**Kick-off: frame kit for a micro FPV quadcopter**

Schools, labs and small repair shops that teach flying by live video want a small frame that survives beginners and can be repaired at a bench. We will sell it from the catalogue as a bare kit, 500 a year. Buyers add their own motors, boards, camera and battery.

What it carries:
- Four motors, size 1103 to 1204, up to 6 g each: four M2 screws on a 9 mm circle, up to 66,600 rpm, 2 N of thrust each. Propellers are 51 mm. Diagonal wheelbase is 100 mm.
- Flight boards on 20 x 20 and 16 x 16 mm M2 patterns, or one 25.5 to 26 mm board set diagonally. Stacks need 20 mm of height.
- A camera 19 mm wide and high, up to 14 mm deep, held by one M2 screw a side, tilting 0 to 40 degrees up.
- A strapped battery of 100 g.

Targets:
- Frame mass 26 g, for a craft of 150 g in flight.
- It fits a 130 x 115 x 35 mm case with propellers off.
- It takes a hard landing of 30 N on one motor, a straight knock of 100 N on the nose, and 20 N from the battery.
- It survives a 2 m fall.
- It lives outdoors and lands on grass, grit and concrete. Screw heads must not be what it lands on.
- The boards can be reached with a hand key. A camera can be changed without opening the board space.
- Battery lead and aerial need a tie point at the tail.

We are a small shop making machined and printed parts. We can't get carbon-fibre laminate, and our printers don't run rubbery filament.

The designer's answer:

## What the loads ask for

The frame has no drive of its own. It locates four rotor axes and a camera axis, and it takes knocks. Full thrust is only 2 N a motor, so the 30 N landing sizes the arms. The 100 N nose knock is 50 N on each side of the camera. The battery's 20 N is 100 g at 20 times its weight. A 2 m fall brings 0.15 x 9.81 x 2 = 2.9 J, far more than a light arm can store.

## Where the rotors go

The 100 mm diagonal leaves the rectangle's shape free. I set the motors 54.8 mm apart fore and aft and 83.6 mm apart across. The 51 mm discs then miss each other by 3.8 mm and leave a body strip 32.6 mm wide.

| Choice | Alternative | Why it loses |
|---|---|---|
| Rotors 83.6 x 54.8 mm | Square, 70.7 mm | Disc edges come to 35.4 - 25.5 = 9.9 mm from the centre line, into the cage of a 19 mm camera |
| Arms and belly in one plate | Four bolted arms | Two more screws an arm is 8 x 0.38 = 3 g, and a joint at the most stressed place |
| Camera cage and tail pieces also carry the deck | Plain posts and a separate cage on the bottom plate | More pieces, and the nose knock reaches only one plate |
| Glass-epoxy plates | Aluminium plates | 2.7 against 1.9 g/cm³, and a bent arm stays bent |
| Guards that clip on | Guards held only by motor screws | The kit ships without motors, so they would ship loose |

The one-piece plate has a price: a broken arm means a new bottom plate.

## Arms that take the landing

The bottom plate is 3 mm FR4 and the arms are 5.3 mm wide. The worst section is where a rear arm begins to flare into the belly, 24.3 mm from the motor axis: 30 x 24.3 / (5.36 x 3²/6) = about 91 MPa, against 415 MPa in bending along the sheet and 345 MPa across it. A 2 mm plate would reach about 204 MPa and have 30% of the stiffness, so I keep 3 mm.

Speed is a separate question. As a plain cantilever with a 6 g motor, the arm's own frequency is at most about 480 Hz, or 29,000 rpm. Thrust grows with the square of speed, so a 150 g craft hovers at about 66,600 x √(0.37/2) = 28,600 rpm, right beside it. The frequency must be worked out with the belly's give, and the arm's width or thickness changed to keep it clear of hover. Then vibration needs a flight test.

The belly carries three 20 x 20 and two 16 x 16 patterns, plus two slots for opposite holes of a diagonal board. Some neighbouring holes lie 2.6 mm apart. At 2.1 mm diameter they leave under 0.5 mm of laminate, so those screws should be only snug.

## A cage that backs onto both plates

Each camera hoop is a rim with a 1 mm web in its middle. The hoops stand 21 mm apart, which leaves 20 mm between webs. The rims are 4.2 mm wide, so they stand 16.8 mm apart and shut the camera in.

A 19 x 14 mm body has a half diagonal of 11.8 mm. From the middle of the web's straight slot the nearest rim is 12.4 mm away, so it tilts freely. The round hole beside the slot suits bodies up to 10 mm deep. A curved slot locks cameras with a second screw.

In a straight knock, the front spoke of 2.3 x 1 mm sees at most 50 / 2.3 = 22 MPa. The strips above and below the front of the straight slot work harder. With 25 N each, 2.1 mm off the spoke's line, the upper one of 1.6 x 1 mm sees 25 / 1.6 + 6 x 25 x 2.1 / 1.6² = about 140 MPa, half the alloy's yield. The force leaves through shoulders that face the ends of both plates. Even if one top shoulder took it all, 50 / (4.2 x 2) = 6 MPa.

The shoulders also stop each piece turning on its single screw line. The gap is 0.05 mm, and the 2.6 mm plate holes give the M2.5 screws the same play. With loose screws a piece can turn about 2.6 degrees, and between 5 and 6 at the loose end of the tolerances.

## Deck and tail

The plates stand 23 mm apart. The top plate is 2 mm FR4. Taken as a beam resting on its screws, it sees about 40 MPa at a tooth root under the 20 N battery load. Saw teeth along both edges stop the strap creeping. A sponge ring keeps the pack from sliding.

The tail brackets lean back out of the board space. A slot in each head takes a tie for the battery lead or aerial. Motor leads lie along the arms, and the camera lead runs back between the plates.

## What touches the ground

Each guard has a 3 mm floor. Frame screw heads hang 1.4 mm below the plate, so they clear flat ground by 1.6 mm. A 1.8 mm floor would leave them 0.4 mm, and the inner motor screws only 1.8 - 0.4 - 1.3 = 0.1 mm. The guard's wall ends in two sprung jaws that grip the arm tip.

The outer two motor screws pass through the guard and bear on the laminate, so the motor stays tight whatever the plastic does. The inner two trap the guard by a 0.4 mm web and are set only snug. PETG cushions less than a rubbery print, and a blow on the corner of one jaw can crack it. The jaws must be thickened before release.

## Pieces and how they are made

At 500 kits a year nothing here justifies a mould or die.

| Piece | No. | Material | Process and what it asks |
|---|---|---|---|
| Bottom plate | 1 | FR4, 3 mm | Drilled and routed; rounded inside corners |
| Top plate | 1 | FR4, 2 mm | The same |
| Camera hoop | 2 | Aluminium 6061-T6, anodised | Milled from both cheeks, then on edge for the seats; symmetrical, so one part serves both sides |
| Tail bracket | 2 | Aluminium 6061-T6, anodised | Milled the same way; strut hole tapped in a jig |
| Arm guard | 4 | PETG | Printed floor down, so the jaws bend along the layers |
| Battery pad | 1 | Foam (closed-cell sponge rubber) | Engraved and cut from self-adhesive sheet |

Bought parts are six M2.5 x 6 button-head screws of ISO 7380 form and two M2.5 x 7 for the hoop feet, nickel-plated. They are set to 0.4 N m with removable thread lock. That gives about 0.4 / (0.2 x 0.0025) = 800 N each, which suits threads in aluminium better than in printed plastic.

## Building it and opening it

1. Push the guards onto the arm tips from below.
2. Fit the first hoop and start its foot screw. The owner screws the camera to it.
3. Bring the second hoop in from the side and start its screw.
4. Fit the tail brackets. The owner adds motors and boards.
5. Lower the top plate between the shoulders, start its four screws, then tighten all eight.
6. Stick on the pad.

Four screws free the top plate. To change a camera, take out one hoop's two screws and the camera's, and slide that hoop off sideways. The top plate stays on.

## Check against the brief

The model that follows doesn't yet have the thicker guard jaws asked for below. They hold up its release, as do the arms' frequency, the landings on grit and the buyers' answers on mass, on the case and on the fall.

| Target | Verdict |
|---|---|
| 100 mm wheelbase, 51 mm propellers | Met; 3.8 mm between discs, 2.8 mm to the top plate |
| Motor and board patterns, 20 mm height | Met; M2 holes on a 9 mm circle, on 20 and 16 mm squares, and slots for 25.2 to 26.6 mm boards; 23 mm clear |
| Camera 14 mm deep, 0 to 40 degrees | Met in the straight slot, where 11.8 mm swings within 12.4 mm; the round hole takes 10 mm |
| Case 130 x 115 x 35 mm | Met with the battery off too; 118 x 101 x 32.5 mm. The 2.5 mm left can't hold a pack, so we must ask the buyers: may it travel apart? |
| 26 g frame, 150 g craft | Missed; the frame is estimated at about 30 g, to be weighed. With a 100 g battery and 24 g of motors that makes 154 g before boards and camera. Carbon at 1.55 g/cm³ would help, but we can't get it. Even a 26 g frame leaves 150 - 26 - 100 - 24 = 0 g for boards and camera, so we must ask the buyers: may the frame weigh more, and should the battery be lighter or the craft heavier? |
| 2 N thrust | Met; about 6 MPa in an arm, against at least 345 MPa |
| 30 N landing | Met in the arm, 91 MPa against at least 345 MPa; missed for a guard hit on one jaw corner. The jaws must be thickened until a printed one takes 30 N there in a test. They will then be harder to push on and likelier to crack as they spring, so they must also lean in less |
| 100 N on the nose | To be tested; estimated at 140 MPa beside the camera slot, against a yield of about 275 MPa |
| 20 N from the battery | Met; 40 MPa in the deck against at least 345 MPa, about 30 MPa in a bracket against 275 MPa |
| 2 m fall | Missed for a square hit on one arm on hard ground: it stores an estimated 0.2 J of the 2.9 J. No arm this light can store some 15 times more, so we must ask the buyers: may such a fall cost a bottom plate, if the kit brings a spare? |
| 66,600 rpm | Open; hover may lie beside the arm's own frequency, which must be worked out and moved clear. Then to be tested for vibration |
| Outdoor use | To be tested; finishes chosen for damp. In doubt are the plated steel screws in aluminium, which must become stainless if they rust, and the PETG in sun and heat |
| Landing clear of screw heads | Met on flat ground, by 3 - 1.4 = 1.6 mm at the frame screws and 3 - 0.4 - 1.3 = 1.3 mm at the inner motor screws; coarser grit can still touch them. Whether the 3 mm floors are thick enough is to be found in landings on grit; more adds mass, and the case allows at most 35 - 32.5 = 2.5 mm more |
| Access to boards and camera, tail tie | Met; four screws with a 1.5 mm key free the deck, a hoop comes off with the deck in place, and each tail slot is 7.6 x 2.5 mm |

design.py (build123d, millimetres) builds the pieces and their assembly, and ends with product, the parts list, where each made piece names the folder of its shop programs. Its other words: bodies: what moves as one, the first standing still; joins: how the copies of a body hold; joints: a tree, each at 0 in the pose drawn; after: joints that move first; holds_by: the pair that keeps a setting, or hand, or load; flexible: thin and springy; order: each copy with the way it comes from, and how far; show: about six seconds of the product at work; comes_out: pulls right out; carries: the load of its use; yearly: how many are made in a year; spec: the ratings, loads, sizes and flows of such a product; tolerances: datums, sizes and fits that matter, by piece.

FILE: design.py
"""Frame kit for a 2 inch FPV quadcopter: two laminate plates, an aluminium camera cage, tail brackets, arm guards.

The nose points to -x. Outlines are lists of corners (x, y, radius); those of the metal pieces are (x, z, radius).
"""
import math

from build123d import *


# ---- Frame
WHEELBASE = 100
MOTOR_X = 27.4
MOTOR_Y = math.sqrt((WHEELBASE / 2) ** 2 - MOTOR_X**2)
BOTTOM_T = 3
TOP_T = 2
DECK = 23  # clear height between the plates
NOSE_X, NOSE_Y = -34.6, 10.5  # screws of the hoops
TAIL_X, TAIL_Y = 38, 9.75  # screws of the tail brackets
EAR = 4  # from a screw to the end of the plate
SHOULDER = EAR + 0.05  # from a screw to the metal shoulder, which backs the plate's end in a crash and stops the piece turning
EAR_BAND, SHOULDER_BAND = 0.08, 0.03  # plus or minus: the gap and the screw's play in its hole take up both
EAR_IN_R, EAR_OUT_R = 0.5, 1  # tight corners keep an ear's end flat past both edges of its shoulder
CREST, CHIN = DECK + 2.5, -4  # top and bottom of the hoops and brackets
SEAT_T = 4.5  # metal under the top plate
EDGE_CHAMFER = 0.3
TOE_LAND = 0.6  # blunts the metal's pointed ends

# ---- Screws: M2.5 button heads of ISO 7380 form, set to 0.4 N m with removable thread lock
SCREW_D, SCREW_PITCH = 2.5, 0.45
SCREW_HOLE = 2.6  # close, so that the screw holds the shoulder against the ear
SCREW_L = 6  # four from above, and two from below into the tail brackets
FOOT_SCREW_L = 7  # ends flush with the top of the hoop's foot
HEAD_D, HEAD_H, HEAD_RIM, HEAD_FLAT = 4.7, 1.4, 0.2, 2
KEY_AF, KEY_DEPTH, SCREW_TIP = 1.5, 1, 0.3

# ---- Standard faces
M2_HOLE = 2.2
BOARD_HOLE = 2.1  # M2, close: holes of neighbouring stacks lie only 2.6 apart
MOTOR_PCD = 9  # motors 1103 to 1204: four M2 on a 9 mm circle
SHAFT_RELIEF = 4.3
STACKS = [(-16.4, 20), (0, 20), (0, 16), (16, 16), (20, 20)]  # flight boards 20 x 20 and 16 x 16: middle along x, pitch
WHOOP_X, WHOOP_SLOT = 18.3, 3.1  # two opposite holes of a 25.5 or 26 mm board, set diagonally
CAMERA_GAP = 20  # micro camera, 19 to 20 wide and 19 high, between the webs; the rims stand closer, and shut it in
CAMERA_HOLE = 2.1  # M2, close

# ---- Bottom plate
ARM_W = 5.3
ARM_IN, ARM_OUT = MOTOR_X - ARM_W / 2, MOTOR_X + ARM_W / 2
BELLY_HOLE = 12.5
# One side of a motor pad, about the motor's axis, y outward
PAD_NECK = [(ARM_W / 2, -7.4, 5), (6.3, -3.4, 1.7)]
PAD_WAIST = (4.4, 0.8, 2.2)
PAD_LOBE = [(7.4, 5.2, 1.7), (4.7, 7.9, 2)]
PAD_NOTCH = (0, 4.5, 2.2)
NOSE_EAR = [(-37, 0, 12), (-34.9, 7.5, 1.2), (NOSE_X - EAR, 7.5, EAR_IN_R), (NOSE_X - EAR, 14, EAR_OUT_R), (-ARM_OUT, 14, 5)]
BELLY = [(-ARM_IN, 10.5, 6.6), (-14.5, 10.5, 4.3), (-11.8, 14.1, 3.3), (0, 11.2, 40), (11.2, 13.9, 3), (14.4, 11, 5), (ARM_IN, 11, 6.6)]
TAIL_EAR = [(ARM_OUT, 13.3, 5), (TAIL_X + EAR, 13.3, EAR_OUT_R), (TAIL_X + EAR, 6.8, EAR_IN_R)]
TAIL_NOTCH = [(35.2, 5.3, 6)]
FORK_WINDOW = [(-32.8, 4.6, 4.5), (-26.6, 4.6, 3), (-25, 3.5, 0.8), (-23.3, 5.5, 2.5), (-11.5, 5.5, 1.4), (-11.5, 2.6, 1.4), (-21.2, 2.6, 2.5)]
BOX_WINDOW_X, BOX_WINDOW = 13.2, (6, 10.2, 1.2)
FLARED_WINDOW = [(22.2, 0, 6), (21.1, 3.6, 1.1), (26, 4, 20), (32, 5.7, 1.4), (31.1, 0, 15)]

# ---- Top plate
TOOTH_X, TOOTH_PITCH, TEETH = -8.2, 6.9, 4
TOOTH_TIP, TOOTH_ROOT = (14.2, 0.9), (7.3, 1.15)  # y of the corner, radius
TOP_NOSE = [(-33.1, 0, 14), (-35.2, 7.4, 2.5), (NOSE_X - EAR, 7.6, EAR_IN_R), (NOSE_X - EAR, 13.8, EAR_OUT_R), (-30, 13.8, 14), (-19.5, 10.2, 35), (-10.7, 9.3, 2.5)]
TOP_TAIL = [(15, 9.2, 2.5), (26, 9.3, 35), (37.3, 13.1, 7), (TAIL_X + EAR, 13, EAR_OUT_R), (TAIL_X + EAR, 6.8, EAR_IN_R)]
TOP_WINDOWS = [
    [(-27.3, 0, 2.5), (-29.8, 8.5, 1.7), (-21.5, 5.9, 30), (-14.8, 4.8, 1.7)],
    [(-11.7, 4.7, 1.7), (0.6, 3.7, 1.1)],
    [(3.7, 3.6, 1.1), (12, 3.6, 60), (23.6, 4.7, 1.7)],
    [(26.8, 4.7, 1.7), (33.9, 5.9, 1.1), (31.9, 0, 9)],
]

# ---- Battery pad
MAT_X, MAT_L, MAT_T, MAT_END, MAT_WAIST_R = 5.8, 40, 1.5, 2.3, 150
MAT_EDGE = [(-MAT_L / 2, 9.1, 3), (0, 7.4, MAT_WAIST_R), (MAT_L / 2, 9.1, 3)]
MAT_WINDOW = [(MAT_END - MAT_L / 2, 4.8, 1.8), (0, 3.2, MAT_WAIST_R), (MAT_L / 2 - MAT_END, 4.8, 1.8)]
TREAD_PITCH, TREAD_W, TREAD_DEPTH = 1.5, 0.45, 0.3

# ---- Camera hoop, about its screws' axis, z from the bottom plate's top
HOOP_W, WEB_T = 4.2, 2 * NOSE_Y - CAMERA_GAP
RIM_T = 1.5
RIM_CHAMFER, WEB_BLEND, WINDOW_R = 0.7, 1, 0.8
BOW_X, FOOT_H, NOOK_X = -31.1, FOOT_SCREW_L - BOTTOM_T, -6.7
ROOF, SILL = CREST - RIM_T, CHIN + RIM_T
KNEE_X = -16
HOOP_OUTSIDE = [(-SHOULDER, CREST, 0), (-24.5, CREST, 11), (BOW_X, 13.5, 9.7), (BOW_X, 2.6, 9.4), (KNEE_X - 0.3, CHIN, 4.7), (-SHOULDER, CHIN, 0)]
HOOP_FOOT = [(-SHOULDER, 0, 0), (4.8, 0, 0), (4.8, TOE_LAND, 0)]
HOOP_BOW = [(-4.5, FOOT_H, 3.5), (-8.1, SILL, 1.1), (KNEE_X, SILL, 3), (BOW_X + RIM_T, 3.6, 7.9), (BOW_X + RIM_T, 13.1, 8.2), (-23.6, ROOF, 9.5)]
HOOP_NOOK = [(NOOK_X, ROOF, 1.1), (NOOK_X, 22, 1.1)]
HOOP_THROAT = (-1.8, DECK - SEAT_T, 1.5)
HOOP_INSIDE = [(2.2, FOOT_H, 0.6), *HOOP_BOW, *HOOP_NOOK, HOOP_THROAT, (2, DECK - SEAT_T, 0.6)]
HOOP_SEAT = [(4.6, DECK - TOE_LAND, 0), (4.6, DECK, 0), (-SHOULDER, DECK, 0)]
HOOP_MOUTH = [(1, DECK - SEAT_T, 1.5), (1, FOOT_H, 1.5)]  # between seat and foot
WINDOW_TIP = [(-5.5, ROOF, 0), (NOOK_X, 22, 0)]
WEB = [(-30, 12.1, 0), (-22.4, 12.1, 1.5), (-20.4, 13.8, 3), (-17.4, 14, 2.5), (-15.7, 17, 2.5), (-12.7, 17.3, 2), (-5.5, 24.4, 0), (-3, 21.2, 0),
       (-8.3, 16.5, 2.2), (-6.6, 12, 2.6), (-9.9, 10.1, 1.3), (-9.7, 8.1, 1.5), (-4.2, 2.7, 0), (-6.7, -0.4, 0), (-12.3, 5.6, 1.5), (-15.4, 5.6, 2.5),
       (-17.6, 7.9, 2.5), (-20.4, 8.1, 3), (-22.2, 9.8, 1.5), (-30, 9.8, 0)]
# A camera with one screw a side, at half height, tilts 0 to 40 degrees up: in the straight slot with a body up to 14 deep, in the round hole up to 10.
# One with two screws a side turns on its lower screw in the round hole, and its upper one locks it in the curved slot.
CAMERA_PIVOT = (-14.1, 8.6)
CAMERA_SLOT_AT, CAMERA_SLOT_L = (-16.2, 11.2), 8.3
TILT_R, TILT_FROM, TILT_ARC, TILT_W = 5.8, 50, 40, 2.3

# ---- Tail bracket, about its screws' axis, z from the bottom plate's top
BRACKET_W = HOOP_W
STRUT_ANGLE, STRUT_T, STRUT_ROOT = 48.5, 2.1, (-0.1, 5.2)
BRACKET_TOE = -5
HEEL_HOLE_AT, HEEL_HOLE_D = (4.3, 2.3), 3  # M3, across
STRUT_HOLE_AT, STRUT_HOLE_D = 11, 2  # M2, square to the strut
TIE_SLOT_AT, TIE_SLOT, TIE_SLOT_ANGLE = (8.7, 19.8), (7.6, 2.5, 0.8), -38
TOE_THREAD, TOE_DRILL = 3.7, 4.4  # blind M2.5 in the foot


def on_strut(along, behind=0):
    """A point so far up the strut's front face, and so far behind it."""
    c, s = math.cos(math.radians(STRUT_ANGLE)), math.sin(math.radians(STRUT_ANGLE))
    return STRUT_ROOT[0] + along * c + behind * s, STRUT_ROOT[1] + along * s - behind * c


BRACKET_FRONT = [(-1.4, STRUT_ROOT[1], 0.6), (*STRUT_ROOT, 1.1), (*on_strut(14), 1.1), (6.1, DECK - SEAT_T, 1.2), (-2.1, DECK - SEAT_T, 0.6)]
BRACKET_SEAT = [(BRACKET_TOE, DECK - TOE_LAND, 0), (BRACKET_TOE, DECK, 0), (SHOULDER, DECK, 0)]
BRACKET_BACK = [(SHOULDER, CREST, 0), (5.1, CREST, 0.8), (*on_strut(19.4, STRUT_T), 0.8), (*on_strut(1.3, STRUT_T), 0.8), (6.2, 4.7, 1.8), (7.1, -0.3, 7), (5.5, CHIN, 1), (SHOULDER, CHIN, 0)]
BRACKET_FOOT = [(SHOULDER, 0, 0), (BRACKET_TOE, 0, 0), (BRACKET_TOE, TOE_LAND, 0)]

# ---- Arm guard, about the motor's axis
GUARD_FLOOR, GUARD_WALL = 3, 1.4  # the floor holds the screw heads off the ground
GUARD_H = GUARD_FLOOR + BOTTOM_T  # flush with the plate
GUARD_FLARE = 0.2
GUARD_END, GUARD_TIP_R = 0.7, 0.6  # the wall stops so far short of the pad's waist
GUARD_GRIP = 0.35  # the wall's ends are jaws, free of the floor, which lean in by this much and draw the pad's notch home
GUARD_PLAY = 0.15  # round the lobes, so that the jaws bear at their tips and bend over their whole length
GUARD_BEVEL = 0.3  # on the wall's top edges; the inner one leads the pad in between the jaws
GUARD_LOBE_R = 3.2  # floor round the two inner motor screws
GUARD_SPINE = [(3.8, -4.5, 0), (3.8, 3, 0), (4.6, 7.7, 1), (6.8, 7.1, 0), (4.5, 8.4, 0), (0, 5.5, 0)]  # one side of the floor between those lobes and the wall
GUARD_HEAD_HOLE = 4  # sinks the motor's M2 x 5 button heads, 1.3 high; the outer two clamp the motor to the bare laminate
GUARD_WEB, GUARD_HOLE = 0.4, 2.4  # under the inner two heads, which trap the guard; the hole is square, so that the web prints as four straight bridges
GUARD_VENT = 2.4  # under the motor's shaft

# ---- Materials
LAMINATE = "FR4"
ALUMINIUM = "aluminium 6061-T6"
GUARD_PLASTIC = "PETG"
MAT_SPONGE = "foam"  # closed-cell sponge rubber
CARBON = "#56535d plastic"
PALE_GOLD, BLACK_NICKEL = "#f3d2ba anodised aluminium", "#8a848c nickel-plated steel"

# ---- Opening the board bay
DECK_LIFT = 15
UNSCREW = round(360 * (DECK_LIFT + SCREW_L + 1.5) / SCREW_PITCH)

# ---- Heights above the floor, and hole patterns
BOTTOM_Z = GUARD_FLOOR
SEAT_Z = BOTTOM_Z + BOTTOM_T
TOP_Z = SEAT_Z + DECK
FRAME_SCREWS = [(x, side * y) for x, y in ((NOSE_X, NOSE_Y), (TAIL_X, TAIL_Y)) for side in (-1, 1)]
MOTORS = [(end * MOTOR_X, side * MOTOR_Y) for end in (-1, 1) for side in (-1, 1)]
BOARD_HOLES = sorted({(x + i * pitch / 2, j * pitch / 2) for x, pitch in STACKS for i in (-1, 1) for j in (-1, 1)})


def outline(corners):
    """A face through corners, each rounded by its radius."""
    with BuildSketch() as sketch:
        with BuildLine():
            FilletPolyline([c[:2] for c in corners], radius=[c[2] for c in corners], close=True)
        make_face()
    face = sketch.face()
    return face if face.normal_at().Z > 0 else -face


def both_sides(corners):
    """The corners of one side, followed by their mirror image in the centre line."""
    return corners + [(x, -y, r) for x, y, r in reversed(corners) if y]


def motor_pad(x=0, y=0):
    side = [*PAD_NECK, PAD_WAIST, *PAD_LOBE]
    return [(x + u, y + v, r) for u, v, r in [*((-u, v, r) for u, v, r in side), PAD_NOTCH, *reversed(side)]]


def bottom_outline():
    return outline(both_sides(NOSE_EAR + motor_pad(-MOTOR_X, MOTOR_Y) + BELLY + motor_pad(MOTOR_X, MOTOR_Y) + TAIL_EAR + TAIL_NOTCH))


def top_outline():
    teeth = [(TOOTH_X + k * TOOTH_PITCH / 2, *(TOOTH_ROOT if k % 2 else TOOTH_TIP)) for k in range(2 * TEETH - 1)]
    return outline(both_sides(TOP_NOSE + teeth + TOP_TAIL + TAIL_NOTCH))


def hoop_rim():
    return outline(HOOP_OUTSIDE + HOOP_FOOT + HOOP_INSIDE + HOOP_SEAT)


def bracket_outline():
    return outline(BRACKET_FRONT + BRACKET_SEAT + BRACKET_BACK + BRACKET_FOOT)


def hoop_recess(nook=HOOP_NOOK):
    """The room beside the web, on either side of it."""
    return outline([*HOOP_BOW, *nook, HOOP_THROAT, *HOOP_MOUTH])


def hoop_windows():
    """The three openings between the web's spokes."""
    web = outline(WEB)
    with BuildSketch() as windows:
        add(hoop_recess(WINDOW_TIP))
        add(web, mode=Mode.SUBTRACT)
        roots = [v for v in windows.vertices() if v.distance_to(web) < 1e-4 and min(v.distance_to(w) for w in web.vertices()) > 1e-4]
        fillet(roots, WINDOW_R)
    return windows.faces()


def hoop_side():
    """Rim and web in one outline."""
    with BuildSketch() as side:
        add(hoop_recess())
        add(hoop_windows(), mode=Mode.SUBTRACT)
        add(hoop_rim())
    return side.face()


def camera_slots():
    with BuildSketch() as slots:
        with Locations(CAMERA_SLOT_AT):
            SlotOverall(CAMERA_SLOT_L, CAMERA_HOLE)
        with BuildLine(mode=Mode.PRIVATE) as swing:
            CenterArc(CAMERA_PIVOT, TILT_R, TILT_FROM, TILT_ARC)
        SlotArc(swing.edge(), TILT_W)
    return slots.sketch


def bottom_windows():
    with BuildSketch() as windows:
        Circle(BELLY_HOLE / 2)
        add(outline(both_sides(FORK_WINDOW)))
        add(outline(both_sides(FLARED_WINDOW)))
        with Locations((BOX_WINDOW_X, 0)):
            RectangleRounded(*BOX_WINDOW)
    return windows.sketch


def whoop_slots():
    with BuildSketch() as slots:
        with Locations((-WHOOP_X, 0), (WHOOP_X, 0)):
            SlotOverall(WHOOP_SLOT, BOARD_HOLE)
    return slots.sketch


def tie_slot():
    with BuildSketch() as slot:
        with Locations(TIE_SLOT_AT):
            RectangleRounded(*TIE_SLOT, rotation=TIE_SLOT_ANGLE)
    return slot.face()


def motor_screws():
    return PolarLocations(MOTOR_PCD / 2, 4, start_angle=45)


def make_bottom_plate():
    with BuildPart() as plate:
        extrude(bottom_outline(), BOTTOM_T)
        with BuildSketch():
            add(bottom_windows())
            add(whoop_slots())
        extrude(amount=BOTTOM_T, mode=Mode.SUBTRACT)
        with Locations(MOTORS):
            Hole(SHAFT_RELIEF / 2)
            with motor_screws():
                Hole(M2_HOLE / 2)
        with Locations(BOARD_HOLES):
            Hole(BOARD_HOLE / 2)
        with Locations(FRAME_SCREWS):
            Hole(SCREW_HOLE / 2)
    return plate.part


def make_top_plate():
    with BuildPart() as plate:
        extrude(top_outline(), TOP_T)
        for window in TOP_WINDOWS:
            extrude(outline(both_sides(window)), TOP_T, mode=Mode.SUBTRACT)
        with Locations(FRAME_SCREWS):
            Hole(SCREW_HOLE / 2)
    return plate.part


def anticlockwise(face):
    """The edges of a flat face's outline, in order."""
    edges = list(face.outer_wire().order_edges())
    area = sum((e @ (k / 4)).cross(e @ ((k + 1) / 4)).Z for e in edges for k in range(4))
    return edges if area > 0 else [e.reversed() for e in reversed(edges)]


def stretch(face, first, last):
    """The edges of an outline from one sharp corner to another, anticlockwise."""
    edges = anticlockwise(face)
    start = min(range(len(edges)), key=lambda k: (edges[k] @ 0 - Vector(first[:2])).length)
    edges = edges[start:] + edges[:start]
    return edges[: 1 + min(range(len(edges)), key=lambda k: (edges[k] @ 1 - Vector(last[:2])).length)]


def cheek_edges(part, run, width):
    """The edges of both cheeks of a metal piece that lie over a run of its outline."""
    outer = [e for e in part.edges() if abs(abs((e @ 0.5).Y) - width / 2) < 1e-4]
    return [e for e in outer if min(r.distance_to(((e @ 0.5).X, (e @ 0.5).Z, 0)) for r in run) < 1e-4]


def hoop_chamfers():
    """Runs of the outline, each with its chamfer."""
    rim = hoop_rim()
    return [(stretch(rim, HOOP_OUTSIDE[0], HOOP_OUTSIDE[-1]), RIM_CHAMFER), (stretch(rim, HOOP_FOOT[-1], HOOP_SEAT[0]), EDGE_CHAMFER)]


def bracket_chamfers():
    side = bracket_outline()
    return [stretch(side, BRACKET_SEAT[0], BRACKET_FOOT[-1]), stretch(side, BRACKET_BACK[-1], BRACKET_BACK[0])]


def make_hoop():
    with BuildPart() as recess:
        extrude(Plane.XZ.offset(WEB_T / 2) * hoop_recess(), HOOP_W)
        fillet(recess.edges().group_by(Axis.Y)[-1], WEB_BLEND)
        mirror(about=Plane.XZ)
    with BuildPart() as hoop:
        extrude(Plane.XZ * hoop_side(), HOOP_W / 2, both=True)
        add(recess.part, mode=Mode.SUBTRACT)
        for run, size in hoop_chamfers():
            chamfer(cheek_edges(hoop, run, HOOP_W), size)
        extrude(Plane.XZ * camera_slots(), HOOP_W, both=True, mode=Mode.SUBTRACT)
        with Locations(Plane.XZ * Pos(CAMERA_PIVOT)):
            Hole(CAMERA_HOLE / 2)
        Hole(SCREW_D / 2)  # M2.5 through foot and seat
    return hoop.part


def make_bracket():
    with BuildPart() as bracket:
        extrude(Plane.XZ * bracket_outline(), BRACKET_W / 2, both=True)
        for run in bracket_chamfers():
            chamfer(cheek_edges(bracket, run, BRACKET_W), EDGE_CHAMFER)
        extrude(Plane.XZ * tie_slot(), BRACKET_W, both=True, mode=Mode.SUBTRACT)
        chamfer([e for f in bracket.faces().filter_by(Axis.Y) for w in f.inner_wires() for e in w.edges()], EDGE_CHAMFER)
        with Locations(Plane.XZ * Pos(HEEL_HOLE_AT)):
            Hole(HEEL_HOLE_D / 2)
        with Locations(Plane.XZ * Pos(on_strut(STRUT_HOLE_AT, STRUT_T / 2)) * Rot(0, 0, STRUT_ANGLE) * Rot(90, 0, 0)):
            Cylinder(STRUT_HOLE_D / 2, STRUT_T + 1, mode=Mode.SUBTRACT)
        with Locations((0, 0, DECK - SEAT_T / 2)):
            Cylinder(SCREW_D / 2, SEAT_T + 1, mode=Mode.SUBTRACT)
        with BuildSketch(Plane.XZ):
            core = (SCREW_D - SCREW_PITCH) / 2
            Polygon((0, 0), (SCREW_D / 2, 0), (SCREW_D / 2, TOE_THREAD), (core, TOE_THREAD), (core, TOE_DRILL), (0, TOE_DRILL), align=None)
        revolve(axis=Axis.Z, mode=Mode.SUBTRACT)
    return bracket.part


def beside(corners, gap):
    """An open run of corners, moved to its left by gap; the radii at its ends stay."""
    points = [Vector(c[:2]) for c in corners]
    lefts = [(b - a).normalized().rotate(Axis.Z, 90) for a, b in zip(points, points[1:])]
    moved = []
    for point, corner, a, b in zip(points, corners, lefts[:1] + lefts, lefts + lefts[-1:]):
        at, turn = point + (a + b) * gap / (1 + a.dot(b)), round(a.cross(b).Z, 6)
        moved.append((at.X, at.Y, corner[2] - gap * ((turn > 0) - (turn < 0))))
    return moved


def guard_wall(inside, outside, play=GUARD_PLAY, tip_r=GUARD_TIP_R):
    """The band round the two outer lobes of a motor pad, between two distances from their edge, with play at all but its tips and the notch."""
    waist, lobe = Vector(PAD_WAIST[:2]), Vector(PAD_LOBE[0][:2])
    along = (lobe - waist).normalized()
    end = waist + along * GUARD_END + along.rotate(Axis.Z, 90) * GUARD_GRIP
    side = [(end.X, end.Y, tip_r), *PAD_LOBE]
    run = [*((-x, y, r) for x, y, r in side), PAD_NOTCH, *reversed(side)]
    inner = beside(run, inside + play)
    inner[:: len(side)] = beside(run, inside)[:: len(side)]
    return outline(inner + beside(run, outside)[::-1])


def make_guard():
    inner_screws = [p.position for p in motor_screws() if p.position.Y < 0]
    outer_screws = [p.position for p in motor_screws() if p.position.Y > 0]
    with BuildPart() as guard:
        loft([guard_wall(0, GUARD_WALL + GUARD_FLARE, GUARD_PLAY + GUARD_FLARE),
              Pos(Z=GUARD_H - GUARD_BEVEL) * guard_wall(0, GUARD_WALL),
              Pos(Z=GUARD_H) * guard_wall(GUARD_BEVEL, GUARD_WALL - GUARD_BEVEL, tip_r=GUARD_TIP_R - GUARD_BEVEL)], ruled=True)
        with BuildSketch():
            add(outline(GUARD_SPINE + [(-x, y, r) for x, y, r in reversed(GUARD_SPINE[:-1])]))
            with Locations(inner_screws):
                Circle(GUARD_LOBE_R)
            with Locations(outer_screws):
                Circle(GUARD_HEAD_HOLE / 2, mode=Mode.SUBTRACT)
        extrude(amount=GUARD_FLOOR)
        Hole(GUARD_VENT / 2)
        with BuildSketch():
            with Locations(inner_screws):
                Circle(GUARD_HEAD_HOLE / 2)
        extrude(amount=GUARD_FLOOR - GUARD_WEB, mode=Mode.SUBTRACT)
        with BuildSketch():
            with Locations(inner_screws):
                Rectangle(GUARD_HOLE, GUARD_HOLE)
        extrude(amount=GUARD_FLOOR, mode=Mode.SUBTRACT)
    return guard.part


def tread_lines():
    """Places of the grooves: two sets, crossed at right angles."""
    count = math.ceil((MAT_L / 2 + MAT_EDGE[0][1]) * math.sqrt(0.5) / TREAD_PITCH)
    return [Rot(0, 0, turn) * Pos(0, k * TREAD_PITCH) for turn in (45, -45) for k in range(-count, count + 1)]


def make_battery_pad():
    with BuildPart() as pad:
        with BuildSketch():
            add(outline(both_sides(MAT_EDGE)))
            add(outline(both_sides(MAT_WINDOW)), mode=Mode.SUBTRACT)
        extrude(amount=MAT_T)
        with BuildSketch(Plane.XY.offset(MAT_T)):
            with Locations(tread_lines()):
                Rectangle(1.5 * MAT_L, TREAD_W)
        extrude(amount=-TREAD_DEPTH, mode=Mode.SUBTRACT)
    return pad.part


def make_screw(length):
    r = SCREW_D / 2
    with BuildPart() as screw:
        with BuildSketch(Plane.XZ):
            with BuildLine():
                Polyline((HEAD_FLAT / 2, HEAD_H), (0, HEAD_H), (0, -length), (r - SCREW_TIP, -length), (r, SCREW_TIP - length), (r, 0), (HEAD_D / 2, 0), (HEAD_D / 2, HEAD_RIM))
                RadiusArc((HEAD_D / 2, HEAD_RIM), (HEAD_FLAT / 2, HEAD_H), -HEAD_D / 2)
            make_face()
        revolve(axis=Axis.Z)
        with BuildSketch(Plane.XY.offset(HEAD_H)):
            RegularPolygon(KEY_AF / 2, 6, major_radius=False)
        extrude(amount=-KEY_DEPTH, mode=Mode.SUBTRACT)
    return screw.part


if __name__ == "__main__":
    hoop, bracket, guard = make_hoop(), make_bracket(), make_guard()
    screw, foot_screw = make_screw(SCREW_L), make_screw(FOOT_SCREW_L)
    nose, tail = FRAME_SCREWS[:2], FRAME_SCREWS[2:]
    assembly = Compound(children=[
        Location((0, 0, BOTTOM_Z)) * make_bottom_plate(),  # Bottom plate-1
        Location((0, 0, TOP_Z)) * make_top_plate(),  # Top plate-1
        *[Location((x, y, SEAT_Z)) * hoop for x, y in nose],  # Camera hoop
        *[Location((x, y, SEAT_Z)) * bracket for x, y in tail],  # Tail bracket
        *[Location((x, y, 0), (0, 0, 0 if y > 0 else 180)) * guard for x, y in MOTORS],  # Arm guard
        Location((MAT_X, 0, TOP_Z + TOP_T)) * make_battery_pad(),  # Battery pad-1
        *[Location((x, y, TOP_Z + TOP_T)) * screw for x, y in FRAME_SCREWS],  # Frame screw, thread lock
        *[Location((x, y, BOTTOM_Z), (180, 0, 0)) * screw for x, y in tail],  # Frame screw, thread lock
        *[Location((x, y, BOTTOM_Z), (180, 0, 0)) * foot_screw for x, y in nose],  # Hoop foot screw, thread lock
    ])

# The kit is sold without motors, boards, camera and battery: it has no drives and no cables, and only locates the rotors' and the camera's axes.
product = {
    "name": "Micro FPV quadcopter frame kit, 100 mm",
    "yearly": 500,
    "pieces": {
        "Bottom plate": {"folder": "bottom_plate", "material": LAMINATE, "finish": CARBON},
        "Top plate": {"folder": "top_plate", "material": LAMINATE, "finish": CARBON},
        "Camera hoop": {"folder": "camera_hoop", "material": ALUMINIUM, "finish": PALE_GOLD},
        "Tail bracket": {"folder": "tail_bracket", "material": ALUMINIUM, "finish": PALE_GOLD},
        "Arm guard": {"folder": "arm_guard", "material": GUARD_PLASTIC, "finish": "#f0303c plastic", "flexible": True},  # a clip: its jaws are 1.25 to 1.6 thick
        "Battery pad": {"folder": "battery_pad", "material": MAT_SPONGE, "finish": "#403e45 rubber"},
        "Frame screw, thread lock": {"bought": f"ISO7380 M2.5x{SCREW_L}", "finish": BLACK_NICKEL},
        "Hoop foot screw, thread lock": {"bought": f"button head socket screw M2.5 x {FOOT_SCREW_L}", "material": "bolt steel 23MnB4", "finish": BLACK_NICKEL, "grams": 0.38,
                                         "threads": [{"male": True, "d": SCREW_D, "pitch": SCREW_PITCH, "from": [0, 0, 0], "to": [0, 0, -FOOT_SCREW_L]}]},
    },
    "bodies": {"frame": [], "top plate": ["Top plate-1", "Battery pad-1"], **{f"top screw {n}": [f"Frame screw, thread lock-{n}"] for n in range(1, 5)}},
    "joints": [
        *({"name": f"top screw {n}", "type": "screw", "on": "frame", "moves": f"top screw {n}", "at": [x, y, TOP_Z], "axis": [0, 0, 1], "pitch": SCREW_PITCH, "range": [0, UNSCREW], "comes_out": True}
          for n, (x, y) in enumerate(FRAME_SCREWS, 1)),
        {"name": "top plate", "type": "slide", "on": "frame", "moves": "top plate", "at": [0, 0, TOP_Z], "axis": [0, 0, 1], "range": [0, DECK_LIFT], "comes_out": True, "holds_by": "hand",
         "after": {f"top screw {n}": UNSCREW for n in range(1, 5)}},
    ],
    "show": [
        {"move": {f"top screw {n}": UNSCREW for n in range(1, 5)}, "seconds": 2},
        {"move": {"top plate": DECK_LIFT}, "seconds": 1},
        {"move": {"top plate": 0}, "seconds": 1},
        {"move": {f"top screw {n}": 0 for n in range(1, 5)}, "seconds": 2},
    ],
    "joins": [
        *([f"Arm guard-{n}", "Bottom plate-1", "clamp"] for n in range(1, 5)),  # by their sprung jaws; in flight the owner's two inner motor screws trap them too
        ["Battery pad-1", "Top plate-1", "glue"],  # its own adhesive backing
    ],
    "order": [
        {"put": ["Bottom plate-1"]},
        {"put": [f"Arm guard-{n}" for n in range(1, 5)], "from": [0, 0, -1], "travel": 10},
        {"put": ["Camera hoop-1"], "from": [-1, 0, 0], "travel": 20},
        {"put": ["Hoop foot screw, thread lock-1"], "from": [0, 0, -1], "travel": 12},
        # The owner screws the camera to the first hoop now, and the second closes the cage from the side.
        # To change the camera, that hoop slides off the same way once its screws are out; the top plate stays on.
        {"put": ["Camera hoop-2"], "from": [0, 1, 0], "travel": 20},
        {"put": ["Hoop foot screw, thread lock-2"], "from": [0, 0, -1], "travel": 12},
        {"put": ["Tail bracket-1", "Tail bracket-2"], "from": [1, 0, 0], "travel": 20},
        {"put": [f"Frame screw, thread lock-{n}" for n in (5, 6)], "from": [0, 0, -1], "travel": 12},
        {"put": ["Top plate-1"], "from": [0, 0, 1], "travel": 10},  # the owner fits the boards before this
        {"put": [f"Frame screw, thread lock-{n}" for n in range(1, 5)], "from": [0, 0, 1], "travel": 12},  # all eight are started before any is tightened
        {"put": ["Battery pad-1"], "from": [0, 0, 1], "travel": 10},
    ],
    "tolerances": {
        **{name: {"datums": [[-SCREW_D, 0, 0], [0, SCREW_D / 2, TOE_THREAD / 2]],
                  "features": [{"at": [way * SHOULDER, 0, z], "place": SHOULDER_BAND} for z in (-BOTTOM_T / 2, DECK + TOP_T / 2)]}
           for name, way in (("Camera hoop", -1), ("Tail bracket", 1))},
        **{name: {"datums": [[NOSE_X + EAR, NOSE_Y, 0], [NOSE_X, NOSE_Y + SCREW_HOLE / 2, t / 2], [TAIL_X, TAIL_Y + SCREW_HOLE / 2, t / 2]],
                  "features": [{"at": [x + math.copysign(EAR, x), y, t / 2], "place": EAR_BAND} for x, y in FRAME_SCREWS]}
           for name, t in (("Bottom plate", BOTTOM_T), ("Top plate", TOP_T))},
    },
    "carries": [{"on": ["Battery pad-1"], "newtons": 20}],  # a pack of 100 g, in a hard landing, at 20 times its weight
    "spec": {
        "grams": 26,
        "use": "aircraft, outdoor",
        "drop_mm": 2000,
        "rpm": 66600,  # the owner's motors: 4500 rpm a volt on 14.8 V
        "mates": [["Bottom plate-1", f"PCD {MOTOR_PCD}"], ["Bottom plate-1", "holes 20"], ["Bottom plate-1", "holes 16"]],
        "loads": [
            *({"on": "Bottom plate-1", "newtons": 2, "way": [0, 0, 1], "at": [x, y, SEAT_Z]} for x, y in MOTORS),  # full thrust of a rotor
            {"on": "Bottom plate-1", "newtons": 30, "way": [0, 0, 1], "at": [*MOTORS[0], BOTTOM_Z]},  # the hard landing, on one arm
            *({"on": f"Camera hoop-{n}", "newtons": 50, "way": [1, 0, 0], "at": [x + BOW_X, y, SEAT_Z + CAMERA_SLOT_AT[1]]}
              for n, (x, y) in enumerate(FRAME_SCREWS[:2], 1)),  # a knock of 100 N on the nose
        ],
    },
}
